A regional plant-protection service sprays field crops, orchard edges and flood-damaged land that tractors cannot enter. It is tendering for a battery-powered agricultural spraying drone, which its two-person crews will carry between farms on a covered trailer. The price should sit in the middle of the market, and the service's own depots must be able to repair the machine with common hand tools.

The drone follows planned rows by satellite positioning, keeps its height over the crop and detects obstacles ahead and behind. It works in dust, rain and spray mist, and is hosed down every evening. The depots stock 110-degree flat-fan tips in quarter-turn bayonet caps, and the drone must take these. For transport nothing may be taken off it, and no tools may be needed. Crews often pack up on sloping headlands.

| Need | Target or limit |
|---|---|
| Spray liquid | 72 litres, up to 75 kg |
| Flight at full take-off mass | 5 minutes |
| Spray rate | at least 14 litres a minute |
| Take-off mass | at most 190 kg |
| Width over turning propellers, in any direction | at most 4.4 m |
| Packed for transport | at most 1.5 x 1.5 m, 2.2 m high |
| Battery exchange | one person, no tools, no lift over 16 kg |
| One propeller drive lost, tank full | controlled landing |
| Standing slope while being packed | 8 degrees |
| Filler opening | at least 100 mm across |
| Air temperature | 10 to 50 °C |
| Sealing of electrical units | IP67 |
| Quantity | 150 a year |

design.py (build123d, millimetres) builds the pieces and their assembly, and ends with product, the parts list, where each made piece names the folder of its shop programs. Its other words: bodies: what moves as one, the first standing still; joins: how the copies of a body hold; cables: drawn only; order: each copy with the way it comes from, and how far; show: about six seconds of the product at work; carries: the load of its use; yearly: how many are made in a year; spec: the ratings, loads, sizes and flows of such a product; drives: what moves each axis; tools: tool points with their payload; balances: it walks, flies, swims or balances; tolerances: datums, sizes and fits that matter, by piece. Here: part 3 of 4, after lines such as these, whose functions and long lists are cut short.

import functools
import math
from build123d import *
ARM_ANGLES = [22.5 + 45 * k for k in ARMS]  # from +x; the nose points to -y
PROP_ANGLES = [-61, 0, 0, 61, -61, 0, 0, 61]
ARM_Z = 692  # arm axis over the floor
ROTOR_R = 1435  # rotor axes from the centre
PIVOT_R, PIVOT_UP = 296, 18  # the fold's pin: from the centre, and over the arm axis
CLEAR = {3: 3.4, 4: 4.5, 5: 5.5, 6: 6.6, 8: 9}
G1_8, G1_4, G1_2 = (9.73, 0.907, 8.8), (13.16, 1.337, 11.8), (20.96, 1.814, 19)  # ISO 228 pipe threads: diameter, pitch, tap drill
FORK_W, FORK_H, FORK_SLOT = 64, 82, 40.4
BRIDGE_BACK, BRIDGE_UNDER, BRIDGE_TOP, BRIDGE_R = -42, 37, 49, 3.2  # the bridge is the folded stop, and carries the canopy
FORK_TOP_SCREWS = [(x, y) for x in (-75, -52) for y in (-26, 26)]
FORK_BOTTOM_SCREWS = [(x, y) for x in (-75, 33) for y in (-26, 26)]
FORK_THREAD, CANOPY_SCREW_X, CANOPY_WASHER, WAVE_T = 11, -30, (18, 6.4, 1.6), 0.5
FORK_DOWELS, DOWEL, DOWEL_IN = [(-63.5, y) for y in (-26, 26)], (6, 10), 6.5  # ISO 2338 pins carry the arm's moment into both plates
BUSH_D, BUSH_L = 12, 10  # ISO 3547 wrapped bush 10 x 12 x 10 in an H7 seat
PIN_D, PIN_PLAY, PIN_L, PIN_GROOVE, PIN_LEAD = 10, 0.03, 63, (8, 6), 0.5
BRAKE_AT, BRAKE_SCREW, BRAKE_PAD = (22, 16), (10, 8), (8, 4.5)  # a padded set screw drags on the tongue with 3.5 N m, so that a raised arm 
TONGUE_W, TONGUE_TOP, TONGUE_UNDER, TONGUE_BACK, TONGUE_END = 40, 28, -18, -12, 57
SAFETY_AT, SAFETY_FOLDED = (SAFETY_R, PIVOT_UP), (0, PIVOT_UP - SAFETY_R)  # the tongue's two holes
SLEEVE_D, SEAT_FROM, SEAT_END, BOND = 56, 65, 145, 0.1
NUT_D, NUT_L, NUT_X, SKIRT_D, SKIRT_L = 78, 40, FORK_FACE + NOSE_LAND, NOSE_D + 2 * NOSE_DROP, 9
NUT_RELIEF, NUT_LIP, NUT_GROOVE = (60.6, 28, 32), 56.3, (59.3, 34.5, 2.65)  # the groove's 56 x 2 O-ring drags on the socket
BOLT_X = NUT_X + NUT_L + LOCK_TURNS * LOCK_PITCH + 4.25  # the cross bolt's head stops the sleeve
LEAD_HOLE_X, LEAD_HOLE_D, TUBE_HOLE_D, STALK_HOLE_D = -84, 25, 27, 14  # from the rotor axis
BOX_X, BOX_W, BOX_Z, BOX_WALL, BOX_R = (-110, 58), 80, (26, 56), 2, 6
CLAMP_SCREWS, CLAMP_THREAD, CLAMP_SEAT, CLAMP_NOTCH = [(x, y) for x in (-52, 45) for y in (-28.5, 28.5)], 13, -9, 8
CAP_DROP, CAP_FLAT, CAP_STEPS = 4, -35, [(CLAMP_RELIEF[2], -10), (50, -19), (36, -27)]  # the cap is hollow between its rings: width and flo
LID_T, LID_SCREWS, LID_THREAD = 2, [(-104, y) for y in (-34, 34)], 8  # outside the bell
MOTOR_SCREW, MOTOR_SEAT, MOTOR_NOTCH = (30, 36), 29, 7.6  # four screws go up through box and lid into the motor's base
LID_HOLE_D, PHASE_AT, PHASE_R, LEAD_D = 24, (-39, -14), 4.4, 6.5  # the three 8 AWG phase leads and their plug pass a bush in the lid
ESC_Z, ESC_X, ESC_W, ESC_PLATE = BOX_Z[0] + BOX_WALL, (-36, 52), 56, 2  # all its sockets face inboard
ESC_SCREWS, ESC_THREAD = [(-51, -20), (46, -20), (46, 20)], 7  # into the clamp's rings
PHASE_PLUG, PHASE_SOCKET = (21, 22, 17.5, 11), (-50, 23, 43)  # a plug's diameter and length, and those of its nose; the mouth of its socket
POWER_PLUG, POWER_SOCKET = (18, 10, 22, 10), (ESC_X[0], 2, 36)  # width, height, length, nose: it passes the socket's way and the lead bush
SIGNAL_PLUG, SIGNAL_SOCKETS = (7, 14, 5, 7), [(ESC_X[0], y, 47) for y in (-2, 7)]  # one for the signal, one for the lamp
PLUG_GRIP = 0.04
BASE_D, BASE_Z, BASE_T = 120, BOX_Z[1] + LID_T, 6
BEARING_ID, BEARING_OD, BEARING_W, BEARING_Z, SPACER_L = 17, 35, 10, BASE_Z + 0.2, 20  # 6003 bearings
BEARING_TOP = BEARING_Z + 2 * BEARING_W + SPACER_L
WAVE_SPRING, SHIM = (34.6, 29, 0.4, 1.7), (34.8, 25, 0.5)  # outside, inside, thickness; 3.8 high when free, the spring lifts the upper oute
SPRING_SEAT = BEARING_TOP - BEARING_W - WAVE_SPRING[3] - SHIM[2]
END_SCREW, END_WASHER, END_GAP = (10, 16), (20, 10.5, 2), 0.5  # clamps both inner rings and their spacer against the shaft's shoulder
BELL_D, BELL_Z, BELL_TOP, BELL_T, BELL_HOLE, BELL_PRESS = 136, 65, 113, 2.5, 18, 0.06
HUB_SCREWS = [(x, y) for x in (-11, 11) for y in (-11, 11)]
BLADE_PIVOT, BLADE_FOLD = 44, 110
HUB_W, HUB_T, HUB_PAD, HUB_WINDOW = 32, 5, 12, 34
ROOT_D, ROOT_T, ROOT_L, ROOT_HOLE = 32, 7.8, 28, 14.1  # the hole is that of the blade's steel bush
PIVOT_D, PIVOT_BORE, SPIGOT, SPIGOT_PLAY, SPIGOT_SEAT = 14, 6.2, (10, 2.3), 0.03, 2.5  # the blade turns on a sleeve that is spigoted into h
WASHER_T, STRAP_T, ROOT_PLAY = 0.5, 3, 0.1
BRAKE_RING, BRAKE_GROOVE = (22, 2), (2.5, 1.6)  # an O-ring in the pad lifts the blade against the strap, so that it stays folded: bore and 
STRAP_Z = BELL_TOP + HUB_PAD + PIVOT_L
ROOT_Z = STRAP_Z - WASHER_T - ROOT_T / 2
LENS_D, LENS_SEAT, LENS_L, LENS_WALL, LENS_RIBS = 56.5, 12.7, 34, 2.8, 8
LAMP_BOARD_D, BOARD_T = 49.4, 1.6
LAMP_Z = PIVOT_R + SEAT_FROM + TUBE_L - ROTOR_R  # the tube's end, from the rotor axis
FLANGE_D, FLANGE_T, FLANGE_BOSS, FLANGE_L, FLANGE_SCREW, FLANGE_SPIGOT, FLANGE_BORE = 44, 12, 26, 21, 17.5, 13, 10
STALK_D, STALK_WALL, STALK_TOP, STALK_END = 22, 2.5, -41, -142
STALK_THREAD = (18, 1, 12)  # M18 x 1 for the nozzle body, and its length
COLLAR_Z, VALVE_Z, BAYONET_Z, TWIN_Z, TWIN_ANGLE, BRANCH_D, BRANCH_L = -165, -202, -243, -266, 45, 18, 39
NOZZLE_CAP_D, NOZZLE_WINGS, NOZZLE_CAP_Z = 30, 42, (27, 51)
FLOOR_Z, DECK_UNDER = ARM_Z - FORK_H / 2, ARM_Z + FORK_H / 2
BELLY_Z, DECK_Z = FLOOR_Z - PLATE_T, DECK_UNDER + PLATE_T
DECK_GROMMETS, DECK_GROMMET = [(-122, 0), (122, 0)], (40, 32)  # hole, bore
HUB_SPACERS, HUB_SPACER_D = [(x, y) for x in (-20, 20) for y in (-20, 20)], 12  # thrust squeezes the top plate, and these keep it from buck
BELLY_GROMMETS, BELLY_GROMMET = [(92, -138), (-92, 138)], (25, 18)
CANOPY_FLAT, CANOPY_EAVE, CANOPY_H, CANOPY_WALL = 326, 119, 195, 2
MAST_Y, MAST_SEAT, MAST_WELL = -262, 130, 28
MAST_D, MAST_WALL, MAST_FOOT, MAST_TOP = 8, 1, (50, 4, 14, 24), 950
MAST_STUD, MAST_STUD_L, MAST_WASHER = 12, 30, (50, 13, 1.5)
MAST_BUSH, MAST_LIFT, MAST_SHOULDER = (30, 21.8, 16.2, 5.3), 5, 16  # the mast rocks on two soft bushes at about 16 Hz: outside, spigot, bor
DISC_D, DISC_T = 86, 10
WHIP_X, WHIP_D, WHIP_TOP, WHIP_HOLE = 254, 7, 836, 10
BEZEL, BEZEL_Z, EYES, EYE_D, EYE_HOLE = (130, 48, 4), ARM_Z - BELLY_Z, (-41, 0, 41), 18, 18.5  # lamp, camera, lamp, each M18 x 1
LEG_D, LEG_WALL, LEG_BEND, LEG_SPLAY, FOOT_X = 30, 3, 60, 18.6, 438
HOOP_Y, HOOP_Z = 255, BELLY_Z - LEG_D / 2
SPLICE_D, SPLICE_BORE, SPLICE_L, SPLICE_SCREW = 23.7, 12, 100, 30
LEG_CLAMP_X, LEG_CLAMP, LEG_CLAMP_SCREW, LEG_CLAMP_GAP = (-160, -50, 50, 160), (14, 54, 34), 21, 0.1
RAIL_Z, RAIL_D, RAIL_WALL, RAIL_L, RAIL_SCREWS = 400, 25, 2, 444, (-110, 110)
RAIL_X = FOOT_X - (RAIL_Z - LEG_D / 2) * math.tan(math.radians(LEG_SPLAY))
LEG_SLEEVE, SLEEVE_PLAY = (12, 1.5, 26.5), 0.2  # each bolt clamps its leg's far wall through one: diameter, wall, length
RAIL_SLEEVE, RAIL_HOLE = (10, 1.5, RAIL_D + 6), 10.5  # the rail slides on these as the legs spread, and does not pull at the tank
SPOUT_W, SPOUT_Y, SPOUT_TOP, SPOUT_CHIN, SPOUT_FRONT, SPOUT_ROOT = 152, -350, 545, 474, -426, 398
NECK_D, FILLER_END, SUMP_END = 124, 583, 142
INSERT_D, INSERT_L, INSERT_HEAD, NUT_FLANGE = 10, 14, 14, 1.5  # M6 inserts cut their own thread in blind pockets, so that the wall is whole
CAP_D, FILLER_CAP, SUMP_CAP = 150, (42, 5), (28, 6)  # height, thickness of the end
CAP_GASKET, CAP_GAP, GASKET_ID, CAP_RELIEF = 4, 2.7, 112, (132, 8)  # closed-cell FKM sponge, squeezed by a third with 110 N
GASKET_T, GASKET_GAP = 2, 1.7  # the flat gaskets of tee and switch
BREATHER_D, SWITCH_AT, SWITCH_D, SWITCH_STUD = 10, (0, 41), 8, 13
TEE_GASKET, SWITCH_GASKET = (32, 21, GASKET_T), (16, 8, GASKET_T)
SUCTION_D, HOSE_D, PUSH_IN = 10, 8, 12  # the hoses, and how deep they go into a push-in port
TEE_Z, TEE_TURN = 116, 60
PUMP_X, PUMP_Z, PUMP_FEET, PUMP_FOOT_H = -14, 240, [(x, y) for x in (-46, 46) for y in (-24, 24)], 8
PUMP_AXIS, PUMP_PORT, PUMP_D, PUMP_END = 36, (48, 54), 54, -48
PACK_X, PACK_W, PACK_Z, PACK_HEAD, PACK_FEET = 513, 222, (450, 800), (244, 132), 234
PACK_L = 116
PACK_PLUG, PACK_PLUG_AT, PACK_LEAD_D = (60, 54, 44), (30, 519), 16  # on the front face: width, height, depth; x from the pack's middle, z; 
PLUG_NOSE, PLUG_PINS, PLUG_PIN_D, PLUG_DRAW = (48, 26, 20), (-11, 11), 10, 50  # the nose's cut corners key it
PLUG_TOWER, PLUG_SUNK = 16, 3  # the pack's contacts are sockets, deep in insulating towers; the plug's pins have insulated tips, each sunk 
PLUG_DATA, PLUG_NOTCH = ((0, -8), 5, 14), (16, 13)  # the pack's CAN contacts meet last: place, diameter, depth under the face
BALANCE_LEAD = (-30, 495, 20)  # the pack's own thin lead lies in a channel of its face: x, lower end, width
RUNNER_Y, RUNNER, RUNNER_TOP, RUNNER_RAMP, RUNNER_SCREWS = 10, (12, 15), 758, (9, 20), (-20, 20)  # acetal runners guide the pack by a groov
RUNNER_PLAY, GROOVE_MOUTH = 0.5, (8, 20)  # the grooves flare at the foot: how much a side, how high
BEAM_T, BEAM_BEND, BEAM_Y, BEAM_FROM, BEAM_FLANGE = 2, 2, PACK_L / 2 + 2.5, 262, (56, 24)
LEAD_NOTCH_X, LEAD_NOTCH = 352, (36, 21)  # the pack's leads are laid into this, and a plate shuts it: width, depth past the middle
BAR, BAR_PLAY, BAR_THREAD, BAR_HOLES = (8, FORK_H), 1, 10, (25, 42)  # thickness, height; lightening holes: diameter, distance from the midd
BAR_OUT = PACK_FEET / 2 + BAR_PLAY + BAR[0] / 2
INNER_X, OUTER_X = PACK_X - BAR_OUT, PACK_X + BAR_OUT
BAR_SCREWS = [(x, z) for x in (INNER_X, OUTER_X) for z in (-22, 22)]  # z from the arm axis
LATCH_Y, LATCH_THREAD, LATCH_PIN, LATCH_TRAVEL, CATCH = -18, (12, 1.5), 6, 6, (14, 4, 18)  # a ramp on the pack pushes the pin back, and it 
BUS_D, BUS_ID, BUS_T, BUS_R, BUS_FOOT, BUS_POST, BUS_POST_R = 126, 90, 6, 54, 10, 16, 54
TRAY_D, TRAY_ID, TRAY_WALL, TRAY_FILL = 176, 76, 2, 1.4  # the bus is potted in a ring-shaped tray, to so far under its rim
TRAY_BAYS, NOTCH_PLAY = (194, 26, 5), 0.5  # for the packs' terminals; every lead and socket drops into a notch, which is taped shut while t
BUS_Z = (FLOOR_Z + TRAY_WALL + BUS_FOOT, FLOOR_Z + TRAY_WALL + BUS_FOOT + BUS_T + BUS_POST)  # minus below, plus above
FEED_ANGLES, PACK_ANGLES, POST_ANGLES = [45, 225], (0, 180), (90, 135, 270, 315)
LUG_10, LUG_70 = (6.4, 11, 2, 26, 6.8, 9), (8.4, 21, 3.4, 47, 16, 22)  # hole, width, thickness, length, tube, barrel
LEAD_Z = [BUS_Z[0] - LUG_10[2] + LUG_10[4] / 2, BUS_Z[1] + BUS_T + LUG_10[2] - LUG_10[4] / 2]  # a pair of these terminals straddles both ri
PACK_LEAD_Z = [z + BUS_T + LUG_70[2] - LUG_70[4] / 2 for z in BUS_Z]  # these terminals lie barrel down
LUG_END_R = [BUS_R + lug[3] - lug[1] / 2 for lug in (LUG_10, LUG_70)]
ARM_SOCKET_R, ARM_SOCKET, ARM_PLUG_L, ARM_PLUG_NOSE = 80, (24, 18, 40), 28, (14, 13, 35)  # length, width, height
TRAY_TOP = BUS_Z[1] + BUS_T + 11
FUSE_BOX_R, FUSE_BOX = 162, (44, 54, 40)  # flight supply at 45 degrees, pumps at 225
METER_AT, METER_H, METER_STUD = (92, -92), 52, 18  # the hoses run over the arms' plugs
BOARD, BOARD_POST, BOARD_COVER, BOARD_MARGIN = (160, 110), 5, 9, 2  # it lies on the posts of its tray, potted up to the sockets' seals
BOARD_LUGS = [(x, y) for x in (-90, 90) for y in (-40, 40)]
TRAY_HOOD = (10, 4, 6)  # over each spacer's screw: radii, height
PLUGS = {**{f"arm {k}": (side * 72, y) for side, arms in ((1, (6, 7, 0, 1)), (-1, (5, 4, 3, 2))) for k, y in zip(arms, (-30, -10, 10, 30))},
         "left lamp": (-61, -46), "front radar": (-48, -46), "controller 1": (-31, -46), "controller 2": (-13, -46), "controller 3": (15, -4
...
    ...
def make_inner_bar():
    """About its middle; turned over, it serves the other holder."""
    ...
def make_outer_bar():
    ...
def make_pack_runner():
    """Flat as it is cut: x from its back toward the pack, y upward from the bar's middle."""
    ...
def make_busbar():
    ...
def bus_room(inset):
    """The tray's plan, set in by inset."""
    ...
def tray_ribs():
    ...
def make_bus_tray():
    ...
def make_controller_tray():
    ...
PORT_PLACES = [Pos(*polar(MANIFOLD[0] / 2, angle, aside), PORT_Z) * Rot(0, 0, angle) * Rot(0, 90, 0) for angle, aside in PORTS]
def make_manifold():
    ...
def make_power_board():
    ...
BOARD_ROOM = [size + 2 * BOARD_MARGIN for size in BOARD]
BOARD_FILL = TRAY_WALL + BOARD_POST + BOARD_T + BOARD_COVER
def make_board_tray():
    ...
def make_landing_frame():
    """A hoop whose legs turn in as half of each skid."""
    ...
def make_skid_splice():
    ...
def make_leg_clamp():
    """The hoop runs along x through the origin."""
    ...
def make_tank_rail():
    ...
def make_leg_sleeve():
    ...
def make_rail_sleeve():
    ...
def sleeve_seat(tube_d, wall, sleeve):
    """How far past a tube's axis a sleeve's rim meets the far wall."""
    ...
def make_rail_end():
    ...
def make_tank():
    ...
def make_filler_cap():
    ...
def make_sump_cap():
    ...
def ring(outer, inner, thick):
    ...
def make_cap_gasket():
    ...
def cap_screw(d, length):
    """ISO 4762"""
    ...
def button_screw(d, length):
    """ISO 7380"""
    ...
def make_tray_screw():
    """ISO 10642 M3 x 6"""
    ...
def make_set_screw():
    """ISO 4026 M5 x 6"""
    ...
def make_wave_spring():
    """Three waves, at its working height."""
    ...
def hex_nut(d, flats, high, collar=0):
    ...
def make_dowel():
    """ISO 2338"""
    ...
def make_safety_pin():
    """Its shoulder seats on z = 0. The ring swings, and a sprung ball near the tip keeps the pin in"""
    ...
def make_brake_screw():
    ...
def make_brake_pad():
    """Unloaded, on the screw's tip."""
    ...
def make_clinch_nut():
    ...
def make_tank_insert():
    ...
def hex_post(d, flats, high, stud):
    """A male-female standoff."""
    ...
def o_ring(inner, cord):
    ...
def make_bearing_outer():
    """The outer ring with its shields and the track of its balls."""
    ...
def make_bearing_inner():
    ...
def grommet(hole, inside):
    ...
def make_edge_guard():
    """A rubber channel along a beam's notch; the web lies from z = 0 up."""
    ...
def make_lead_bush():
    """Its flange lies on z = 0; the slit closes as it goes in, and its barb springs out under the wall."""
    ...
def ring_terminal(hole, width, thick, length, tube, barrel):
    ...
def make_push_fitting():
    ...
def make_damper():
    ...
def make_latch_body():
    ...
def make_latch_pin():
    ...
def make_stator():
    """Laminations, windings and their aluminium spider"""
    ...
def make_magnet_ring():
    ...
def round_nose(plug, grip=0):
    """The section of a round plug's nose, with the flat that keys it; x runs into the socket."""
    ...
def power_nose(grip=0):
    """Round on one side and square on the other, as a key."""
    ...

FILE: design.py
def make_speed_controller():
    """It stands as in the motor mount."""
    (start, end), (lug_x, lug_y), (mouth, side, high) = ESC_X, ESC_SCREWS[0], PHASE_SOCKET
    with BuildPart() as unit:
        with BuildSketch(Plane.XY.offset(ESC_Z)):  # the heat spreader, and its lug
            with Locations((sum(ESC_X) / 2, 0)):
                Rectangle(end - start, ESC_W)
            with Locations(((lug_x + start) / 2, lug_y)):
                SlotCenterToCenter(start - lug_x, 10)
            with Locations(ESC_SCREWS):
                Circle(CLEAR[3] / 2, mode=Mode.SUBTRACT)
        extrude(amount=ESC_PLATE)
        with Locations((start, ESC_W / 2, ESC_Z)):
            Box(end - start - 11, ESC_W, 7, align=(Align.MIN, Align.MAX, Align.MIN))  # transistors and board
            Box(16, 35.5, 25, align=(Align.MIN, Align.MAX, Align.MIN))  # the potted sockets
        with BuildSketch(Plane.YZ.offset(mouth)):
            with Locations((side, high)):
                Circle(PHASE_PLUG[0] / 2)
        extrude(amount=start - mouth)
        with Locations((end - 30, 0, ESC_Z + 11)), GridLocations(1, 13, 1, 4):  # bus capacitors
            Cylinder(5, 36, rotation=(0, 90, 0))
        with Locations((-8, 0, ESC_Z + 7)), GridLocations(1, 17, 1, 3):  # gate drivers and processor
            Box(9, 9, 2, align=UP)
        for nose, depth, mouths in ((round_nose(PHASE_PLUG), PHASE_PLUG[3], [PHASE_SOCKET]), (power_nose(), POWER_PLUG[3], [POWER_SOCKET]), (round_nose(SIGNAL_PLUG), SIGNAL_PLUG[3], SIGNAL_SOCKETS)):
            for spot in mouths:
                extrude(Pos(*spot) * nose, depth + 0.5, dir=(1, 0, 0), mode=Mode.SUBTRACT)
    return unit.part


def round_plug(plug):
    """Its nose points along +x from the socket's mouth. Its seal and sprung contacts grip, and a latch holds it"""
    with BuildPart() as part:
        Cylinder(plug[0] / 2, plug[1], rotation=(0, 90, 0), align=DOWN)
        extrude(round_nose(plug, PLUG_GRIP), plug[3], dir=(1, 0, 0))
        chamfer(part.faces().sort_by(Axis.X)[-1].edges(), 0.3)
    return part.part


def make_power_plug():
    """Like the round plugs, with two poles side by side."""
    with BuildPart() as plug:
        with BuildSketch(Plane.YZ):
            RectangleRounded(*POWER_PLUG[:2], 3)
        extrude(amount=-POWER_PLUG[2])
        extrude(power_nose(PLUG_GRIP), POWER_PLUG[3], dir=(1, 0, 0))
        chamfer(plug.faces().sort_by(Axis.X)[-1].edges(), 0.5)
    return plug.part


BRANCHES = [Pos(0, 0, TWIN_Z) * Rot(180 + side * TWIN_ANGLE, 0, 0) for side in (-1, 1)]
NOZZLE_INLET = STALK_END + 28  # a push-in port, which swivels as the body is screwed in


def make_nozzle_body():
    stud, stud_end = STALK_THREAD[0] / 2, STALK_END + STALK_THREAD[2]
    with BuildPart() as body:
        revolve(half_section([(0, NOZZLE_INLET), (6.5, NOZZLE_INLET), (6.5, stud_end), (stud, stud_end), (stud, STALK_END), (12.5, STALK_END), (12.5, STALK_END - 6), (9.5, STALK_END - 6), (9.5, VALVE_Z + 22), (11.5, VALVE_Z + 18),
                              (11.5, BAYONET_Z + 12), (16, BAYONET_Z + 9), (16, BAYONET_Z - 7), (11, BAYONET_Z - 11), (11, TWIN_Z - 6), (0, TWIN_Z - 6)]))
        with Locations((0, 0, COLLAR_Z)):  # the collar of its swivel
            Cylinder(14.5, 5)
        with Locations((0, 0, STALK_END)):  # the finger tab by which it is screwed in
            Box(19, 6, 6, align=(Align.MIN, Align.CENTER, Align.MAX))
        with Locations((0, 0, BAYONET_Z)):  # the wings of the bayonet nut
            Box(6, 42, 12)
        with Locations((0, 0, VALVE_Z)):  # the anti-drip valve and its cap
            add(revolve(half_section([(0, 0), (0, 10), (13, 13), (13, 20), (24, 20), (36, 13), (50, 9), (55, 5), (55, 0)]), Axis.X, mode=Mode.PRIVATE))
        with Locations(BRANCHES):
            Cylinder(BRANCH_D / 2, BRANCH_L, align=UP)
            Cylinder(2, BRANCH_L, align=UP, mode=Mode.SUBTRACT)
        with Locations((0, 0, NOZZLE_INLET)):
            bore(HOSE_D + 0.2, PUSH_IN)
            bore(4.6, NOZZLE_INLET - TWIN_Z + 2)
    return body.part


def make_nozzle_cap():
    """The usual quarter-turn bayonet cap."""
    start, end = NOZZLE_CAP_Z
    with BuildPart() as cap:
        with BuildSketch(Plane.XY.offset(start + 2)):
            SlotOverall(NOZZLE_WINGS + 10, 7)
            SlotOverall(NOZZLE_WINGS - 4, 7, rotation=90)
            Circle(BRANCH_D / 2 + 2, mode=Mode.SUBTRACT)
        extrude(amount=13)
        revolve(half_section([(BRANCH_D / 2, start), (NOZZLE_CAP_D / 2, start), (NOZZLE_CAP_D / 2, end - 7), (10, end), (5.5, end), (5.5, BRANCH_L), (BRANCH_D / 2, BRANCH_L)]))
    return cap.part


def make_spray_tip():
    end = NOZZLE_CAP_Z[1] + 3
    with BuildPart() as tip:
        revolve(half_section([(2, BRANCH_L), (5.5, BRANCH_L), (5.5, end - 1), (4.5, end), (0.6, end), (0.6, end - 3), (2, end - 5)]))
        with Locations((0, 0, end)):  # the slit that makes the flat fan
            Box(12, 1.6, 3, mode=Mode.SUBTRACT)
    return tip.part


def avionics_box(size, socket=None):
    """A potted unit with two screw lugs, and a keyed socket: on top, or at the place given."""
    with BuildPart() as unit:
        Box(*size, align=UP)
        fillet(unit.edges().filter_by(Axis.Z), 3)
        with BuildSketch():
            SlotCenterToCenter(size[0] + 2 * LUG_OUT, 10)
            with Locations(lugs(size)):
                Circle(CLEAR[3] / 2, mode=Mode.SUBTRACT)
        extrude(amount=LUG_T)
        with Locations(socket or Pos(0, 0, size[2])):
            Cylinder(5, 8, align=UP)
    return unit.part


def make_flight_controller():
    length, width, height = FC_SIZE
    with BuildPart() as unit:
        Box(*FC_SIZE, align=UP)
        chamfer(unit.edges().filter_by(Axis.Z), 4)
        with Locations((14, 0, height)), GridLocations(1, 6, 1, 10):  # fins
            Box(length - 36, 3.5, 7, align=DOWN, mode=Mode.SUBTRACT)
        with Locations([(x, y, height) for x, y in FC_SOCKETS]):
            Cylinder(6.5, 5, align=UP)
        with BuildSketch():
            with Locations(sorted({(x, 0) for x, y in FC_LUGS})):
                SlotCenterToCenter(2 * FC_LUGS[-1][1], 12, rotation=90)
            with Locations(FC_LUGS):
                Circle(CLEAR[3] / 2, mode=Mode.SUBTRACT)
        extrude(amount=LUG_T)
    return unit.part


def make_whip():
    high = WHIP_TOP - DECK_Z
    with BuildPart() as whip:
        revolve(half_section([(0, -12), (3, -12), (3, 0), (6, 0), (6, 14), (WHIP_D / 2, 16), (WHIP_D / 2, high - 2), (2, high), (0, high)]))
    return whip.part


def make_satellite_antenna():
    with BuildPart() as disc:
        revolve(half_section([((MAST_D + BOND) / 2, -14), (5.5, -14), (8, 0), (DISC_D / 2, 0), (DISC_D / 2, DISC_T), (0, DISC_T), (0, 0), ((MAST_D + BOND) / 2, 0)]))
        fillet(disc.edges().group_by(Axis.Z)[-1], 4)
    return disc.part


EYE_L = 28


def eye(head, lens):
    """A lamp or camera in an M18 x 1 barrel."""
    with BuildPart() as unit:
        revolve(half_section([(0, -EYE_L), (EYE_D / 2, -EYE_L), (EYE_D / 2, 0), (head / 2, 0), (head / 2, 2), (head / 2 - 1, 3), (lens / 2, 3), (lens / 2, 1.5), (0, 2.8)]))
    return unit.part


METER_INLET = -24  # a push-in port


def make_flow_meter():
    with BuildPart() as meter:
        revolve(half_section([(3.5, METER_INLET + PUSH_IN), (HOSE_D / 2 + 0.1, METER_INLET + PUSH_IN), (HOSE_D / 2 + 0.1, METER_INLET), (6.5, METER_INLET), (6.5, -10), (METER_STUD / 2, -10),
                              (METER_STUD / 2, 0), (18, 0), (18, METER_H - 3), (15, METER_H), (G1_4[0] / 2, METER_H), (G1_4[0] / 2, METER_H + 7), (3.5, METER_H + 7)]))
        with Locations((20, 0, METER_H / 2)):
            Box(8, 12, 10)
    return meter.part


PACK_FACE = Plane((PACK_PLUG_AT[0], -PACK_L / 2, PACK_PLUG_AT[1]), x_dir=(1, 0, 0), z_dir=(0, -1, 0))


def plug_nose(play):
    with BuildSketch() as nose:
        Rectangle(PLUG_NOSE[0] + 2 * play, PLUG_NOSE[1] + 2 * play)
        chamfer(nose.vertices().group_by(Axis.Y)[-1], 7 + 0.6 * play)
    return nose.sketch


def make_pack():
    """x from the pack's middle; its head rests on the top plate, and no finger reaches its contacts."""
    bottom, top = PACK_Z
    groove, mouth = RUNNER[1] / 2 + RUNNER_PLAY, RUNNER[1] / 2 + RUNNER_PLAY + GROOVE_MOUTH[0]
    catch = ARM_Z - LATCH_PIN / 2 - 0.3
    with BuildPart() as pack:
        with Locations((0, 0, bottom)):
            Box(PACK_W, PACK_L, DECK_Z - bottom, align=UP)
        fillet(pack.edges().filter_by(Axis.Z), 8)
        for side in (-1, 1):  # corner bumpers
            with BuildSketch(Plane.XZ.offset(side * PACK_L / 2)):
                with Locations([(end * (PACK_FEET / 2 - 11), bottom + 5) for end in (-1, 1)]):
                    RectangleRounded(22, 24, 7)
            extrude(amount=-side * 22)
        with BuildSketch(Plane.XZ):  # the head, between its two end bumpers
            with Locations((0, (DECK_Z + top) / 2)):
                Rectangle(PACK_HEAD[0] - 20, top - DECK_Z)
        extrude(amount=PACK_HEAD[1] / 2 - 2, both=True)
        with BuildSketch(Plane.XZ):
            with Locations([(side * (PACK_HEAD[0] / 2 - 15), (DECK_Z + top + 4) / 2) for side in (-1, 1)]):
                RectangleRounded(30, top + 4 - DECK_Z, 9)
        extrude(amount=PACK_HEAD[1] / 2, both=True)
        with BuildSketch(Plane.XY.offset(top)):  # the grip's well, the charge lights and the button
            RectangleRounded(130, 84, 12)
        extrude(amount=-45, mode=Mode.SUBTRACT)
        with Locations((0, 0, top - 10)):
            Cylinder(9, 140, rotation=(0, 90, 0))
        with Locations((78, 0, top)), GridLocations(1, 14, 1, 5):
            bore(7, 1)
        for end in (-1, 1):  # the runners' grooves
            with BuildSketch(Plane.YZ.offset(end * (BAR_OUT - BAR[0] / 2 - RUNNER[0] - RUNNER_PLAY))):
                half = [(mouth, bottom), (groove, bottom + GROOVE_MOUTH[1]), (groove, RUNNER_TOP + 4)]
                Polygon(*[(RUNNER_Y + y, z) for y, z in half], *[(RUNNER_Y - y, z) for y, z in half[::-1]], align=None)
            extrude(amount=end * 20, mode=Mode.SUBTRACT)
        with BuildSketch(Plane.XZ.offset(-LATCH_Y)):  # the latch's catches
            Polygon((PACK_W / 2, catch), (PACK_W / 2, catch - sum(CATCH[1:])), (PACK_FEET / 2, catch - CATCH[1]), (PACK_FEET / 2, catch), align=None)
            mirror(about=Plane.YZ)
        extrude(amount=CATCH[0] / 2, both=True)
        extrude(PACK_FACE * plug_nose(0.2), -PLUG_NOSE[2] - 0.5, mode=Mode.SUBTRACT)
        with Locations([PACK_FACE.location * Pos(x, 0, -1) for x in PLUG_PINS]):
            Cylinder(PLUG_TOWER / 2, PLUG_NOSE[2], align=DOWN)
            bore(PLUG_PIN_D, PLUG_NOSE[2] - 1)
        with Locations(PACK_FACE.location * Pos(*PLUG_DATA[0], -PLUG_DATA[2])):
            Cylinder(PLUG_DATA[1] / 2, PLUG_NOSE[2], align=DOWN)
        x, end, width = BALANCE_LEAD
        with BuildSketch(Plane.XZ.offset(PACK_L / 2)):
            with Locations((x, end)):
                Rectangle(width, DECK_Z - end, align=(Align.CENTER, Align.MIN))
        extrude(amount=-8, mode=Mode.SUBTRACT)
        with Locations((x, 8 - PACK_L / 2, end + 16)):
            Cylinder(6, DECK_Z - end - 16, align=UP)
            Box(width - 4, 15, 14, align=DOWN)
    return pack.part


def make_pack_socket():
    """The blue plug on the leads; z = 0 lies on the pack's face, and the leads leave along +y."""
    with BuildPart() as socket:
        Box(*PACK_PLUG, align=UP)
        fillet(socket.edges().filter_by(Axis.Z), 6)
        with Locations([(side * PACK_PLUG[0] / 2, 0, z) for side in (-1, 1) for z in (20, 28, 36)]):  # grip
            Box(3, PACK_PLUG[1] - 20, 3, mode=Mode.SUBTRACT)
        extrude(plug_nose(0), -PLUG_NOSE[2])
        chamfer(socket.faces().sort_by(Axis.Z)[0].edges(), 1.5)
        with Locations([(x, 0) for x in PLUG_PINS]):
            bore(PLUG_TOWER + 0.4, PLUG_NOSE[2])
            Cylinder(PLUG_PIN_D / 2, PLUG_NOSE[2] - PLUG_SUNK, align=DOWN)
        with Locations((*PLUG_DATA[0], 0.5 - PLUG_DATA[2])):
            bore(PLUG_DATA[1] + 0.2, PLUG_NOSE[2])
        with Locations((0, -PACK_PLUG[1] / 2, 0)):  # the notch in which a finger finds the latch
            Box(PLUG_NOTCH[0], 2 * PLUG_NOTCH[1], PACK_PLUG[2], align=UP, mode=Mode.SUBTRACT)
        with Locations((0, PACK_PLUG[1] / 2 - PLUG_NOTCH[1], PACK_PLUG[2])):  # and the hollow for the thumb
            Box(PLUG_NOTCH[0], PLUG_NOTCH[1], 3, align=DOWN, mode=Mode.SUBTRACT)
    return socket.part


def arm_plug_nose(grip=0):
    with BuildSketch() as nose:
        Rectangle(*[size + grip for size in ARM_PLUG_NOSE[1:]])
        chamfer(nose.vertices().group_by(Axis.Y)[-1], 4)
    return Plane.YZ * nose.sketch


def make_arm_lead_socket():
    """x runs outward from its mouth; minus lies below."""
    with BuildPart() as socket:
        Box(*ARM_SOCKET, align=(Align.MAX, Align.CENTER, Align.CENTER))
        extrude(arm_plug_nose(), ARM_PLUG_NOSE[0], dir=(-1, 0, 0), mode=Mode.SUBTRACT)
    return socket.part


def make_arm_lead_plug():
    """Its seal and sprung contacts grip in the socket, and a latch holds it"""
    with BuildPart() as plug:
        Box(ARM_PLUG_L, *ARM_SOCKET[1:], align=(Align.MIN, Align.CENTER, Align.CENTER))
        fillet(plug.edges().filter_by(Axis.X), 4)
        extrude(arm_plug_nose(PLUG_GRIP), ARM_PLUG_NOSE[0] - 0.5, dir=(-1, 0, 0))
        chamfer(plug.faces().sort_by(Axis.X)[0].edges(), 1)
    return plug.part


def make_fuse_box():
    """Two cartridge fuses under a sealed lid; the bus's leads enter at -y."""
    with BuildPart() as box:
        add(avionics_box(FUSE_BOX))
        with Locations((0, 0, FUSE_BOX[2] - 8)):  # the lid's seam
            Box(FUSE_BOX[0], FUSE_BOX[1], 0.8, mode=Mode.SUBTRACT)
            Box(FUSE_BOX[0] - 3, FUSE_BOX[1] - 3, 0.8)
    return box.part


PUMP_SHAFT = Plane((0, 0, PUMP_AXIS), x_dir=(1, 0, 0), z_dir=(0, 1, 0))
PUMP_SOCKET = (36, 43, 18)


def make_pump_body():
    """x across, y up the funnel's slope, z out of it."""
    with BuildPart() as pump:
        revolve(half_section([(0, PUMP_END), (PUMP_D / 2 - 4, PUMP_END), (PUMP_D / 2 - 2, PUMP_END + 3), (PUMP_D / 2 + 2, 28), (PUMP_D / 2 + 2, 35), (21, 35), (21, 78), (17, 83), (0, 83)], Plane.XY.offset(PUMP_AXIS)), Axis((0, 0, PUMP_AXIS), (0, 1, 0)))
        with BuildSketch(PUMP_SHAFT.offset(34)):  # the diaphragm head
            RectangleRounded(60, 60, 12)
        extrude(amount=32)
        with Locations((0, PUMP_PORT[1], PUMP_AXIS)):
            Cylinder(7.5, 2 * PUMP_PORT[0], rotation=(0, 90, 0))
        for side, hose in ((-1, SUCTION_D), (1, HOSE_D)):  # push-in ports
            with Locations(Pos(side * PUMP_PORT[0], PUMP_PORT[1], PUMP_AXIS) * Rot(0, 90 * side, 0)):
                bore(hose + 0.2, PUSH_IN)
        with Locations((0, PUMP_PORT[1] - 4, PUMP_AXIS + 28)):  # the cap of the bypass valve
            Cylinder(9, 10, align=UP)
        with Locations((PUMP_SOCKET[0] - 6, *PUMP_SOCKET[1:])):
            Cylinder(5, 12, rotation=(0, 90, 0))
        with Locations([(0, y, 2) for y in sorted({y for x, y in PUMP_FEET})]):  # the base and its rubber feet
            Box(2 * PUMP_FEET[-1][0] - 14, 14, 12, align=UP)
        with Locations(PUMP_FEET):
            Cylinder(11, PUMP_FOOT_H, align=UP)
            Cylinder(CLEAR[6] / 2, PUMP_FOOT_H, align=UP, mode=Mode.SUBTRACT)
        with BuildSketch(PUMP_SHAFT.offset(PUMP_END)):  # the shaft's bearings, the air gap and the crank room
            Circle(4.05)
        extrude(amount=96, mode=Mode.SUBTRACT)
        with Locations(PUMP_SHAFT.offset(16)):
            bore(29, 52)
        with Locations(PUMP_SHAFT.offset(42)):
            bore(29, 14)
    return pump.part


def make_pump_rotor():
    with BuildPart() as rotor:
        with BuildSketch(PUMP_SHAFT.offset(PUMP_END + 0.5)):
            Circle(4)
        extrude(amount=95.4)
        with Locations(PUMP_SHAFT.offset(15)):
            Cylinder(14, 50, align=DOWN)
        with Locations(PUMP_SHAFT.offset(41).location * Pos(2, 0)):  # the eccentric
            Cylinder(11, 12, align=DOWN)
    return rotor.part


SUMP_Z = SUMP_END - CAP_GAP - SUMP_CAP[1]
FILLER_Z = FILLER_END + CAP_GAP + FILLER_CAP[1]
TEE_L, TEE_THREAD = 28, 17


def make_sump_tee():
    drop = SUMP_Z - GASKET_GAP - TEE_Z
    with BuildPart() as tee:
        Cylinder(G1_2[0] / 2, TEE_THREAD, align=UP)
        Cylinder(TEE_GASKET[0] / 2, 2.5, align=DOWN)
        with BuildSketch():
            RegularPolygon(12, 6, major_radius=False)
        extrude(amount=-7)
        Cylinder(9.5, drop + 8, align=DOWN)
        with Locations((0, 0, -drop)):
            Cylinder(7.5, 2 * TEE_L, rotation=(0, 90, 0))
            Cylinder(4, 2 * TEE_L, rotation=(0, 90, 0), mode=Mode.SUBTRACT)
        with Locations([Pos(side * TEE_L, 0, -drop) * Rot(0, 90 * side, 0) for side in (-1, 1)]):
            bore(SUCTION_D + 0.2, PUSH_IN)
        with Locations((0, 0, TEE_THREAD)):
            bore(13, TEE_THREAD + drop + 4)
    return tee.part


def make_strainer():
    with BuildPart() as basket:
        revolve(half_section([(G1_2[0] / 2, 0), (25, 0), (22, 45), (0, 45), (0, 43), (20, 43), (22.4, 10), (G1_2[0] / 2, 10)]))
        with Locations((0, 0, 25)), PolarLocations(23, 12):
            Box(10, 4, 28, mode=Mode.SUBTRACT)
    return basket.part


def make_level_switch():
    with BuildPart() as switch:
        revolve(half_section([(0, -SWITCH_STUD), (SWITCH_D / 2, -SWITCH_STUD), (SWITCH_D / 2, 0), (SWITCH_GASKET[0] / 2, 0), (SWITCH_GASKET[0] / 2, 5), (4, 5), (4, 14), (11, 14), (11, 32), (4, 32), (4, 42), (0, 42)]))
    return switch.part


def make_breather():
    """A duckbill that lets air in as the pumps draw, drawn open; its neck is squeezed in the cap's hole."""
    neck, wall = BREATHER_D / 2 + 0.25, FILLER_CAP[1]
    with BuildPart() as valve:
        revolve(half_section([(3, -1.5), (neck + 1, -1.5), (neck + 1, 0), (neck, 0), (neck, wall), (neck + 0.6, wall), (3, wall + 12), (2, wall + 12), (3, wall)]))
    return valve.part


# ================================================================ where things stand
FLIP, ALONG_X, ALONG_Y = Rot(180, 0, 0), Rot(0, 90, 0), Rot(-90, 0, 0)
HINGES = [Rot(0, 0, angle) * Pos(PIVOT_R, 0, ARM_Z) for angle in ARM_ANGLES]
TIPS = [Rot(0, 0, angle) * Pos(ROTOR_R, 0, ARM_Z) for angle in ARM_ANGLES]
ROTORS = [tip * Rot(0, 0, prop - angle) for tip, prop, angle in zip(TIPS, PROP_ANGLES, ARM_ANGLES)]
PIVOTS = [half * Pos(BLADE_PIVOT, 0, ROOT_Z) for half in HALVES]
SAFETY_PINS = [hinge * Pos(SAFETY_AT[0], side * FORK_W / 2, SAFETY_AT[1]) * Rot(-90 * side, 0, 0) for hinge, side in zip(HINGES, (1, -1) * 4)]  # their rings face the canopy's corners
CANOPY = Pos(0, 0, BELLY_Z)
CANOPY_SEATS = [hinge * Pos(CANOPY_SCREW_X, 0, BRIDGE_TOP + CANOPY_WALL) for hinge in HINGES]
NOSE = CANOPY * NOSE_FACE.location
PUMPS = [half * PUMP_SEAT.location * Pos(0, 0, NUT_FLANGE) for half in HALVES]
LEG_SEATS = [Pos(x, side * (HOOP_Y - sleeve_seat(LEG_D, LEG_WALL, LEG_SLEEVE)), RAIL_Z) * Rot(-90 * side, 0, 0) for side in (-1, 1) for x in (-RAIL_X, RAIL_X)]
RAIL_SEATS = [nut * Pos(0, 0, NUT_FLANGE) for nut in RAIL_NUTS]
SUMP, FILLER = Pos(0, 0, SUMP_Z), Pos(0, SPOUT_Y, FILLER_Z) * FLIP
PACKS = [Pos(side * PACK_X, 0, 0) for side in (1, -1)]  # both face forward
HOLDERS = [Pos(0, 0, ARM_Z) * Rot(0, turn, 0) for turn in (0, 180)]
LATCHES = [holder * Pos(OUTER_X + BAR[0] / 2, LATCH_Y, 0) * ALONG_X for holder in HOLDERS]
RUNNERS = [pack * Pos(side * (BAR_OUT - BAR[0] / 2), RUNNER_Y, ARM_Z) * Rot(0, 0, 90 + 90 * side) * Rot(90, 0, 0) * Pos(0, 0, -RUNNER[1] / 2) for pack in PACKS for side in (-1, 1)]
BRAKES = [hinge * Pos(BRAKE_AT[0], FORK_W / 2, BRAKE_AT[1]) * ALONG_Y for hinge in HINGES]
ARM_PLUGS = [Rot(0, 0, angle) * Pos(ARM_SOCKET_R + ARM_SOCKET[0], 0, sum(LEAD_Z) / 2) for angle in ARM_ANGLES]
FUSE_BOXES = [Rot(0, 0, angle - 90) * Pos(0, FUSE_BOX_R, FLOOR_Z) for angle in FEED_ANGLES]
MANIFOLDS = [half * Pos(*METER_AT, FLOOR_Z + METER_H) for half in HALVES]
BOARD_Z = DECK_Z + TRAY_WALL + BOARD_POST
RADARS = [Pos(0, RADAR_YS[0], DECK_Z), Pos(0, RADAR_YS[1], DECK_Z) * Rot(0, 0, 180)]
RADAR_BACK = Pos(RADAR_SOCKET[0], RADAR[1] / 2, RADAR_SOCKET[1]) * ALONG_Y
BEAMS = [half * place for half in HALVES for place in (Pos(0, -BEAM_Y, ARM_Z), Pos(0, BEAM_Y, ARM_Z) * FLIP)]
FRONT_BEAMS = [BEAMS[0], BEAMS[3]]  # the right one's notch opens upward, the left one's downward


def each(frames, *spots):
    """Every spot in every frame."""
    return [frame * spot for frame in frames for spot in spots]


def level(spots, z, turn=Location()):
    return [Pos(x, y, z) * turn for x, y in spots]


def on_bus(angles, *spots):
    return [Rot(0, 0, angle) * Pos(BUS_R, 0, 0) * spot for spot in spots for angle in angles]


BUS_FEET, BUS_POST_PLACES = level(BUS_POSTS, FLOOR_Z + TRAY_WALL), level(BUS_POSTS, BUS_Z[0] + BUS_T)
ARM_LUGS = on_bus(ARM_ANGLES + FEED_ANGLES, Pos(0, 0, BUS_Z[0] - LUG_10[2]), Pos(0, 0, BUS_Z[1] + BUS_T + LUG_10[2]) * FLIP)
PACK_LUGS = on_bus(PACK_ANGLES, *[Pos(0, 0, z + BUS_T + LUG_70[2]) * FLIP for z in BUS_Z])


def make_bus_potting():
    """Poured round all that is live; it stands where it is poured."""
    with BuildPart() as resin:
        extrude(Pos(0, 0, FLOOR_Z + TRAY_WALL) * bus_room(TRAY_WALL), TRAY_TOP - TRAY_FILL - FLOOR_Z - TRAY_WALL, dir=(0, 0, 1))
        with Locations((0, 0, FLOOR_Z)):
            add(tray_ribs(), mode=Mode.SUBTRACT)
        with Locations([(0, 0, z) for z in BUS_Z]):
            add(ring(BUS_D, BUS_ID, BUS_T), mode=Mode.SUBTRACT)
        with Locations(BUS_FEET):
            Cylinder(6, BUS_FOOT + BUS_T + BUS_POST, align=UP, mode=Mode.SUBTRACT)
        with Locations(level(BUS_POSTS, BUS_Z[1] + BUS_T)):
            Cylinder(3.6, 4, align=UP, mode=Mode.SUBTRACT)
        for lug, places, head in ((LUG_10, ARM_LUGS, (5.3, -3.3, 5.3)), (LUG_70, PACK_LUGS, (7.1, -4.4, 14.4))):  # terminals, and their screws
            with Locations(places):
                add(ring_terminal(*lug), mode=Mode.SUBTRACT)
                with Locations((0, 0, head[1])):
                    Cylinder(head[0], head[2], align=UP, mode=Mode.SUBTRACT)
        with Locations(ARM_PLUGS):
            Box(*ARM_SOCKET, align=(Align.MAX, Align.CENTER, Align.CENTER), mode=Mode.SUBTRACT)
        for d, angles, heights, start in ((LEAD_D, ARM_ANGLES + FEED_ANGLES, LEAD_Z, LUG_END_R[0]), (PACK_LEAD_D - 0.2, PACK_ANGLES, PACK_LEAD_Z, LUG_END_R[1])):  # leads
            with Locations([Rot(0, 0, angle) * Pos(start, 0, z) * ALONG_X for angle in angles for z in heights]):
                Cylinder(d / 2, TRAY_BAYS[0] / 2 - start, align=UP, mode=Mode.SUBTRACT)
    return resin.part


def make_board_potting():
    with BuildPart() as resin:
        with BuildSketch(Plane.XY.offset(TRAY_WALL)):
            RectangleRounded(*BOARD_ROOM, 6)
        extrude(amount=BOARD_FILL - TRAY_WALL)
        add(make_board_tray(), mode=Mode.SUBTRACT)
        with Locations(HUB_SPACERS):
            Cone(*TRAY_HOOD, align=UP, mode=Mode.SUBTRACT)
        with Locations((0, 0, BOARD_Z - DECK_Z)):
            add(make_power_board(), mode=Mode.SUBTRACT)
        for name, (x, y) in PLUGS.items():  # the sockets stand out of it; the other parts lie in it
            if name == "radio":
                with Locations((x, y, BOARD_Z + BOARD_T - DECK_Z)):
                    Cylinder(M8_SOCKET[0] / 2, BOARD_COVER, align=UP, mode=Mode.SUBTRACT)
            else:
                with Locations((x - 1, y, BOARD_Z + BOARD_T - DECK_Z)):
                    Box(13 if name.startswith(("controller", "feed")) else 9, 12, BOARD_COVER, align=UP, mode=Mode.SUBTRACT)
    return resin.part


if __name__ == "__main__":
    def copies(piece, places):
        return [place * piece for place in places]

    m3x8, m4x10, m4x16, m4x20, m6x10, m6x12, panel_nut = cap_screw(3, 8), cap_screw(4, 10), cap_screw(4, 16), cap_screw(4, 20), button_screw(6, 10), button_screw(6, 12), hex_nut(EYE_D, 24, 4)
    assembly = Compound(children=[
        Pos(0, 0, BELLY_Z) * make_bottom_plate(),  # Bottom plate-1
        Pos(0, 0, DECK_UNDER) * make_top_plate(),  # Top plate-1
        *copies(make_hub_spacer(), level(HUB_SPACERS, FLOOR_Z)),  # Hub spacer
        *copies(m6x12, level(HUB_SPACERS, BELLY_Z, FLIP) + level(HUB_SPACERS, DECK_Z)),  # Spacer screw, thread lock
        *copies(make_hinge_fork(), HINGES),  # Hinge fork
        *copies(m6x12, each(HINGES, *level(FORK_BOTTOM_SCREWS, BELLY_Z - ARM_Z, FLIP), *level(FORK_TOP_SCREWS, DECK_Z - ARM_Z))),  # Fork screw, thread lock
        *copies(make_dowel(), each(HINGES, *level(FORK_DOWELS, DOWEL_IN - FORK_H / 2, FLIP), *level(FORK_DOWELS, FORK_H / 2 - DOWEL_IN))),  # Fork dowel
        *copies(make_safety_pin(), SAFETY_PINS),  # Safety pin
        *copies(make_brake_screw(), BRAKES),  # Fold brake screw
        *copies(make_brake_pad(), BRAKES),  # Fold brake pad
        *copies(ring(BUSH_D, PIN_D, BUSH_L), each(HINGES, *[half * Pos(0, FORK_SLOT / 2 + 0.5, PIVOT_UP) * ALONG_Y for half in HALVES])),  # Hinge bush
        *copies(make_hinge_pin(), each(HINGES, Pos(0, 0, PIVOT_UP) * ALONG_Y)),  # Hinge pin
        *copies(make_set_screw(), each(HINGES, Pos(0, 0, TONGUE_TOP))),  # Pin set screw, thread lock
        *copies(make_arm_socket(), HINGES),  # Arm socket

        *copies(make_lock_nut(), each(HINGES, Pos(NUT_X, 0, 0) * ALONG_X)),  # Lock sleeve
        *copies(o_ring(SLEEVE_D, 2), each(HINGES, Pos(NUT_X + NUT_GROOVE[1] + NUT_GROOVE[2] / 2, 0, 0) * ALONG_X)),  # Drag ring
        *copies(make_arm_tube(), each(HINGES, Pos(SEAT_FROM, 0, 0))),  # Arm tube
        *copies(cap_screw(5, 65), each(HINGES, Pos(BOLT_X, SLEEVE_D / 2, 0) * ALONG_Y)),  # Cross bolt
        *copies(hex_nut(5, 8, 4.7, 1.5), each(HINGES, Pos(BOLT_X, -SLEEVE_D / 2, 0) * Rot(90, 0, 30))),  # Cross bolt nut
        *copies(make_motor_mount(), TIPS),  # Motor mount
        *copies(make_mount_cap(), TIPS),  # Mount cap
        *copies(m4x20, each(TIPS, *level(CLAMP_SCREWS, CLAMP_SEAT, FLIP))),  # Clamp screw, thread lock
        *copies(make_lead_bush(), each(TIPS, Pos(LEAD_HOLE_X, 0, ESC_Z), Pos(*PHASE_AT, BOX_Z[1]) * FLIP)),  # Lead bush
        *copies(make_speed_controller(), TIPS),  # Speed controller
        *copies(m3x8, each(TIPS, *level(ESC_SCREWS, ESC_Z + ESC_PLATE))),  # Controller screw, thread lock
        *copies(make_power_plug(), each(TIPS, Pos(*POWER_SOCKET))),  # Controller power plug
        *copies(round_plug(SIGNAL_PLUG), each(TIPS, *[Pos(*spot) for spot in SIGNAL_SOCKETS])),  # Controller signal plug
        *copies(round_plug(PHASE_PLUG), each(TIPS, Pos(*PHASE_SOCKET))),  # Phase plug
        *copies(make_controller_lid(), each(TIPS, Pos(0, 0, BOX_Z[1]))),  # Controller lid
        *copies(m3x8, each(TIPS, *level(LID_SCREWS, BASE_Z))),  # Lid screw, thread lock
        *copies(make_stator_carrier(), TIPS),  # Stator carrier
        *copies(cap_screw(4, 35), each(TIPS, *level(MOTOR_SCREWS, MOTOR_SEAT, FLIP))),  # Motor screw, thread lock
        *copies(make_stator(), TIPS),  # Motor stator
        *copies(make_bearing_outer(), each(TIPS, Pos(0, 0, BEARING_Z), Pos(0, 0, BEARING_TOP - BEARING_W))),  # Bearing outer ring
        *copies(make_bearing_inner(), each(TIPS, Pos(0, 0, BEARING_Z), Pos(0, 0, BEARING_TOP - BEARING_W))),  # Bearing inner ring
        *copies(ring(*SHIM), each(TIPS, Pos(0, 0, SPRING_SEAT))),  # Bearing shim
        *copies(make_wave_spring(), each(TIPS, Pos(0, 0, SPRING_SEAT + SHIM[2]))),  # Bearing wave spring
        *copies(make_bearing_spacer(), each(ROTORS, Pos(0, 0, BEARING_Z + BEARING_W))),  # Bearing spacer
        *copies(make_motor_shaft(), ROTORS),  # Motor shaft
        *copies(ring(*END_WASHER), each(ROTORS, Pos(0, 0, BEARING_Z) * FLIP)),  # Shaft washer
        *copies(button_screw(*END_SCREW), each(ROTORS, Pos(0, 0, BEARING_Z - END_WASHER[2]) * FLIP)),  # Shaft screw, thread lock
        *copies(make_motor_bell(), ROTORS),  # Motor bell
        *copies(make_magnet_ring(), ROTORS),  # Motor magnet ring
        *copies(make_blade_hub(), each(ROTORS, Pos(0, 0, BELL_TOP))),  # Propeller hub
        *copies(m4x16, each(ROTORS, *level(HUB_SCREWS, BELL_TOP + HUB_T))),  # Hub screw, thread lock
        *copies(make_ccw_blade(), each(ROTORS[::2], *PIVOTS)),  # CCW blade
        *copies(make_cw_blade(), each(ROTORS[1::2], *PIVOTS)),  # CW blade
        *copies(ring(ROOT_D - 2, PIVOT_D + 0.2, WASHER_T), each(ROTORS, *each(PIVOTS, Pos(0, 0, -ROOT_T / 2 - WASHER_T), Pos(0, 0, ROOT_T / 2)))),  # Friction washer
        *copies(make_blade_strap(), each(ROTORS, Pos(0, 0, STRAP_Z))),  # Propeller strap
        *copies(o_ring(*BRAKE_RING), each(ROTORS, *each(PIVOTS, Pos(0, 0, BELL_TOP + HUB_PAD - (BRAKE_GROOVE[1] - ROOT_PLAY) / 2 - ROOT_Z)))),  # Blade brake ring
        *copies(make_pivot_sleeve(), each(ROTORS, *each(PIVOTS, Pos(0, 0, -ROOT_PLAY / 2)))),  # Pivot sleeve
        *copies(ring(*CANOPY_WASHER), each(ROTORS, *each(PIVOTS, Pos(0, 0, STRAP_Z + STRAP_T - ROOT_Z)))),  # Pivot washer
        *copies(button_screw(6, 25), each(ROTORS, *each(PIVOTS, Pos(0, 0, STRAP_Z + STRAP_T + CANOPY_WASHER[2] - ROOT_Z)))),  # Pivot bolt, thread lock
        *copies(make_lamp_board(), each(TIPS, Pos(LAMP_Z, 0, 0) * ALONG_X)),  # Lamp board
        *copies(make_lamp_lens(), each(TIPS, Pos(LAMP_Z + BOARD_T - LENS_SEAT, 0, 0) * ALONG_X)),  # Lamp lens
        *copies(make_stalk_flange(), TIPS),  # Stalk flange
        *copies(m4x20, each(TIPS, *level([(-FLANGE_SCREW, 0), (FLANGE_SCREW, 0)], CAP_FLAT - FLANGE_T, FLIP))),  # Stalk screw, thread lock
        *copies(make_stalk(), each(TIPS, Pos(0, 0, STALK_END))),  # Stalk
        *copies(make_nozzle_body(), TIPS),  # Nozzle body
        *copies(make_nozzle_cap(), each(TIPS, *BRANCHES)),  # Nozzle cap
        *copies(make_spray_tip(), each(TIPS, *BRANCHES)),  # Spray tip
        CANOPY * make_canopy(),  # Canopy-1
        *copies(ring(*CANOPY_WASHER), CANOPY_SEATS),  # Canopy washer
        *copies(ring(12, 6.4, WAVE_T), each(CANOPY_SEATS, Pos(0, 0, CANOPY_WASHER[2]))),  # Canopy wave washer
        *copies(m6x12, each(CANOPY_SEATS, Pos(0, 0, CANOPY_WASHER[2] + WAVE_T + 0.1))),  # Canopy screw
        NOSE * make_nose_bezel(),  # Nose bezel-1
        *copies(eye(25, 18), [NOSE * Pos(x, 0, BEZEL[2]) for x in EYES[::2]]),  # Head lamp
        NOSE * Pos(EYES[1], 0, BEZEL[2]) * eye(22, 10),  # Camera-1
        *copies(panel_nut, [NOSE * Pos(x, 0, -CANOPY_WALL) * FLIP for x in EYES] + level(METERS, BELLY_Z, FLIP)),  # Panel nut
        *copies(make_mast_bush(), [CANOPY * Pos(0, MAST_Y, MAST_SEAT), CANOPY * Pos(0, MAST_Y, MAST_SEAT - CANOPY_WALL) * FLIP]),  # Mast bush
        CANOPY * Pos(0, MAST_Y, MAST_SEAT + MAST_LIFT) * make_mast_foot(),  # Mast foot-1
        CANOPY * Pos(0, MAST_Y, MAST_SEAT + MAST_LIFT - FOOT_STEP) * FLIP * ring(*MAST_WASHER),  # Mast washer-1
        CANOPY * Pos(0, MAST_Y, MAST_SEAT + MAST_LIFT - FOOT_STEP - MAST_WASHER[2]) * FLIP * hex_nut(MAST_STUD, 18, 10.8, 3.6),  # Mast nut-1
        Pos(0, MAST_Y, MAST_Z) * make_mast(),  # Mast-1
        Pos(0, MAST_Y, MAST_TOP) * make_satellite_antenna(),  # Satellite antenna-1
        *copies(make_whip(), level(WHIPS, DECK_Z)),  # Radio antenna
        *copies(hex_nut(6, 10, 5.2, 1.8), level(WHIPS, DECK_UNDER, FLIP)),  # Antenna nut
        *copies(make_holder_beam(), BEAMS),  # Holder beam
        *copies(make_clinch_nut(), level(HOLDER_SCREWS, FLOOR_Z + BEAM_T) + level(HOLDER_SCREWS, DECK_UNDER - BEAM_T, FLIP)),  # Clinch nut
        *copies(m6x10, level(HOLDER_SCREWS, BELLY_Z, FLIP) + level(HOLDER_SCREWS, DECK_Z)),  # Holder screw, thread lock
        *copies(make_inner_bar(), each(HOLDERS, Pos(INNER_X, 0, 0))),  # Inner bar
        *copies(make_outer_bar(), each(HOLDERS, Pos(OUTER_X, 0, 0))),  # Outer bar
        *copies(m4x10, each(HALVES, *[Pos(x, side * (BEAM_Y + BEAM_T), ARM_Z + z) * Rot(-90 * side, 0, 0) for side in (-1, 1) for x, z in BAR_SCREWS])),  # Bar screw, thread lock
        *copies(button_screw(4, 10), level(WING_SCREWS, BELLY_Z, FLIP) + level(WING_SCREWS, DECK_Z)),  # Wing screw, thread lock
        *copies(make_pack_runner(), RUNNERS),  # Pack runner
        *copies(m4x16, each(RUNNERS, *[Pos(-BAR[0], y, RUNNER[1] / 2) * Rot(0, -90, 0) for y in RUNNER_SCREWS])),  # Runner screw
        *copies(make_edge_guard(), each(FRONT_BEAMS, Pos(LEAD_NOTCH_X, 0, 0) * Rot(90, 0, 0))),  # Edge guard
        *copies(make_pack_socket(), each(PACKS, PACK_FACE.location)),  # Pack socket
        *copies(make_latch_body(), LATCHES),  # Pack latch body
        *copies(make_latch_pin(), LATCHES),  # Pack latch pin
        *copies(make_pack(), PACKS),  # Battery pack
        Pos(0, 0, FLOOR_Z) * make_bus_tray(),  # Bus tray-1
        *copies(hex_post(4, 10, BUS_FOOT, 12), BUS_FEET),  # Insulating foot
        *copies(hex_post(4, 10, BUS_POST, 12), BUS_POST_PLACES),  # Insulating post
        *copies(hex_nut(4, 7, 3.2, 1.8), level(BUS_POSTS, BELLY_Z, FLIP)),  # Post nut
        *copies(make_busbar(), [Pos(0, 0, z) for z in BUS_Z]),  # Busbar
        *copies(m4x10, level(BUS_POSTS, BUS_Z[1] + BUS_T)),  # Post screw, thread lock
        *copies(ring_terminal(*LUG_10), ARM_LUGS),  # Arm lead terminal
        *copies(button_screw(6, 8), each(ARM_LUGS, FLIP)),  # Terminal screw, thread lock
        *copies(ring_terminal(*LUG_70), PACK_LUGS),  # Pack lead terminal
        *copies(button_screw(8, 10), each(PACK_LUGS, FLIP)),  # Pack terminal screw, thread lock
        *copies(make_arm_lead_socket(), ARM_PLUGS),  # Arm lead socket
        Pos() * make_bus_potting(),  # Bus potting-1
        *copies(make_arm_lead_plug(), ARM_PLUGS),  # Arm lead plug
        FUSE_BOXES[0] * make_fuse_box(),  # Flight fuse box-1
        FUSE_BOXES[1] * make_fuse_box(),  # Pump fuse box-1
        *copies(make_flow_meter(), each(HALVES, Pos(*METER_AT, FLOOR_Z))),  # Flow meter
        *copies(make_manifold(), MANIFOLDS),  # Manifold
        *copies(make_push_fitting(), each(MANIFOLDS, *PORT_PLACES)),  # Push-in fitting
        *copies(grommet(*BELLY_GROMMET), level(BELLY_GROMMETS, BELLY_Z)),  # Belly grommet
        *copies(grommet(*DECK_GROMMET), level(DECK_GROMMETS, DECK_UNDER)),  # Deck grommet
        Pos(0, 0, DECK_Z) * make_board_tray(),  # Board tray-1
        Pos(0, 0, BOARD_Z) * make_power_board(),  # Power board-1
        Pos(0, 0, DECK_Z) * make_board_potting(),  # Board potting-1
        *copies(make_damper(), level(DAMPERS, DECK_Z)),  # Damper
        Pos(0, FC_Y, DECK_Z + DAMPER_H) * make_controller_tray(),  # Controller tray-1
        *copies(make_tray_screw(), level(DAMPERS, FC_Z - 0.09)),  # Tray screw, thread lock
        Pos(0, FC_Y, FC_Z) * make_flight_controller(),  # Flight controller-1
        Pos(0, RADIO_Y, DECK_Z) * avionics_box(RADIO),  # Radio-1
        *copies(avionics_box(RADAR, RADAR_BACK), RADARS),  # Obstacle radar
        Pos(0, TERRAIN_Y, BELLY_Z) * FLIP * avionics_box(TERRAIN, FLIP),  # Terrain radar-1
        *copies(m3x8, level(FC_SCREWS, FC_Z + LUG_T) + level(DECK_UNITS + BOARD_LUGS, DECK_Z + LUG_T) + level(lugs(TERRAIN, TERRAIN_Y), BELLY_Z - LUG_T, FLIP) + level(FUSE_LUGS, FLOOR_Z + LUG_T)),  # Avionics screw, thread lock
        *copies(make_landing_frame(), HALVES),  # Landing frame
        *copies(make_skid_splice(), each(HALVES, Pos(FOOT_X, 0, LEG_D / 2) * Rot(90, 0, 0))),  # Skid splice
        *copies(m6x12, level([(x, y) for y in (-SPLICE_SCREW, SPLICE_SCREW) for x in (-FOOT_X, FOOT_X)], LEG_D)),  # Splice screw, thread lock
        *copies(make_leg_clamp(), level([(x, y) for y in (-HOOP_Y, HOOP_Y) for x in LEG_CLAMP_X], HOOP_Z)),  # Leg clamp
        *copies(m6x12, level(LEG_SCREWS, FLOOR_Z)),  # Leg screw, thread lock
        *copies(make_tank_rail(), each(HALVES, Pos(RAIL_X, 0, RAIL_Z) * ALONG_Y)),  # Tank rail
        *copies(make_rail_end(), each(HALVES, *[Pos(RAIL_X, side * RAIL_L / 2, RAIL_Z) * Rot(0, -LEG_SPLAY, 0) * Rot(-90 * side, 0, 0) for side in (-1, 1)])),  # Rail end
        *copies(make_leg_sleeve(), LEG_SEATS),  # Leg sleeve
        *copies(button_screw(8, 50), each(LEG_SEATS, Pos(0, 0, LEG_SLEEVE[2]))),  # Rail bolt, thread lock
        Pos() * make_tank(),  # Tank-1
        *copies(make_tank_insert(), PUMP_NUTS + RAIL_NUTS),  # Tank insert
        *copies(make_rail_sleeve(), RAIL_SEATS),  # Rail sleeve
        *copies(ring(*CANOPY_WASHER), each(RAIL_SEATS, Pos(0, 0, RAIL_SLEEVE[2]))),  # Tank washer
        *copies(button_screw(6, 45), each(RAIL_SEATS, Pos(0, 0, RAIL_SLEEVE[2] + CANOPY_WASHER[2]))),  # Tank screw, thread lock
        FILLER * make_filler_cap(),  # Filler cap-1
        FILLER * make_breather(),  # Breather valve-1
        SUMP * make_sump_cap(),  # Sump cap-1
        *copies(make_cap_gasket(), [FILLER * Pos(0, 0, FILLER_CAP[1]), SUMP * Pos(0, 0, SUMP_CAP[1])]),  # Cap gasket
        SUMP * Pos(0, 0, -GASKET_T) * ring(*TEE_GASKET),  # Tee gasket-1
        SUMP * Pos(0, 0, -GASKET_GAP) * Rot(0, 0, TEE_TURN) * make_sump_tee(),  # Sump tee-1
        SUMP * Pos(0, 0, SUMP_CAP[1]) * make_strainer(),  # Strainer-1
        SUMP * Pos(*SWITCH_AT, SUMP_CAP[1]) * ring(*SWITCH_GASKET),  # Switch gasket-1
        SUMP * Pos(*SWITCH_AT, SUMP_CAP[1] + GASKET_GAP) * make_level_switch(),  # Level switch-1
        SUMP * Pos(*SWITCH_AT) * FLIP * hex_nut(SWITCH_D, 13, 4),  # Switch nut-1
        *copies(make_pump_body(), PUMPS),  # Pump body
        *copies(make_pump_rotor(), PUMPS),  # Pump rotor
        *copies(button_screw(6, 20), each(PUMP_NUTS, Pos(0, 0, NUT_FLANGE + PUMP_FOOT_H))),  # Pump screw, thread lock
    ])


# ================================================================ the product's description
ABOVE, BELOW, OUT, IN, LEFT, RIGHT = (0, 0, 1), (0, 0, -1), (1, 0, 0), (-1, 0, 0), (0, 1, 0), (0, -1, 0)
BOTH = range(2)


def point(frame, *spot):
    return [round(v, 2) for v in (frame * Pos(*spot)).position]


def way(frame, direction):
    return [round(v, 5) for v in (frame * Pos(*direction)).position - frame.position]


def one(name, k):
    return f"{name}-{k + 1}"


def of(name, k, count=1):
    """The copies of a piece that belong to the k-th set, where each set has count."""
    return [one(name, k * count + i) for i in range(count)]


def blades(k):
    return of("CW blade" if k % 2 else "CCW blade", k // 2, 2)


def made(folder, material, finish, **more):
    return {"folder": folder, "material": material, "finish": finish, **more}


def bought(name, material=None, finish=None, grams=None, *threads, **more):
    return {"bought": name, **{k: v for k, v in (("material", material), ("finish", finish), ("grams", grams), ("threads", list(threads))) if v}, **more}


def thread(male, d, pitch, z0, z1, at=(0, 0)):
    return {"male": male, "d": d, "pitch": pitch, "from": [*at, z0], "to": [*at, z1]}


def put(names, direction=None, travel=0, frame=Location(), **more):
    step = {"put": [names] if isinstance(names, str) else names, **more}
    return {**step, "from": way(frame, direction), "travel": travel} if direction else step


def group(name, steps, direction, travel, frame=Location(), **more):
    """Built aside, then put in as one."""
    return [{"group": name, "steps": steps}, put("@" + name, direction, travel, frame, **more)]


def motor_steps(k):
    """The lower bearing is pressed in by its outer ring, the upper one on by its inner ring; then the rotor slides in."""
    lower, upper = (list(rings) for rings in zip(of("Bearing outer ring", k, 2), of("Bearing inner ring", k, 2)))
    bell = [put(one("Motor bell", k)), put(one("Motor magnet ring", k), BELOW, 36), put(one("Motor shaft", k), BELOW, 56), put(upper, BELOW, 42)]
    return [put(one("Stator carrier", k)), put(lower, BELOW, 15), put(one("Motor stator", k), ABOVE, 32), put(one("Bearing spacer", k), ABOVE, 34), put(one("Bearing shim", k), ABOVE, 16), put(one("Bearing wave spring", k), ABOVE, 16),
            *group(f"bell {k}", bell, ABOVE, 50), put(one("Shaft washer", k), BELOW, 5), put(one("Shaft screw, thread lock", k), BELOW, 20)]


def plug_in(names, nose, k):
    """A plug on its slack lead goes down into the open box, and along into its socket."""
    return put(names, path=[way(TIPS[k], (-nose - 1, 0, 0)), [0, 0, 30]])
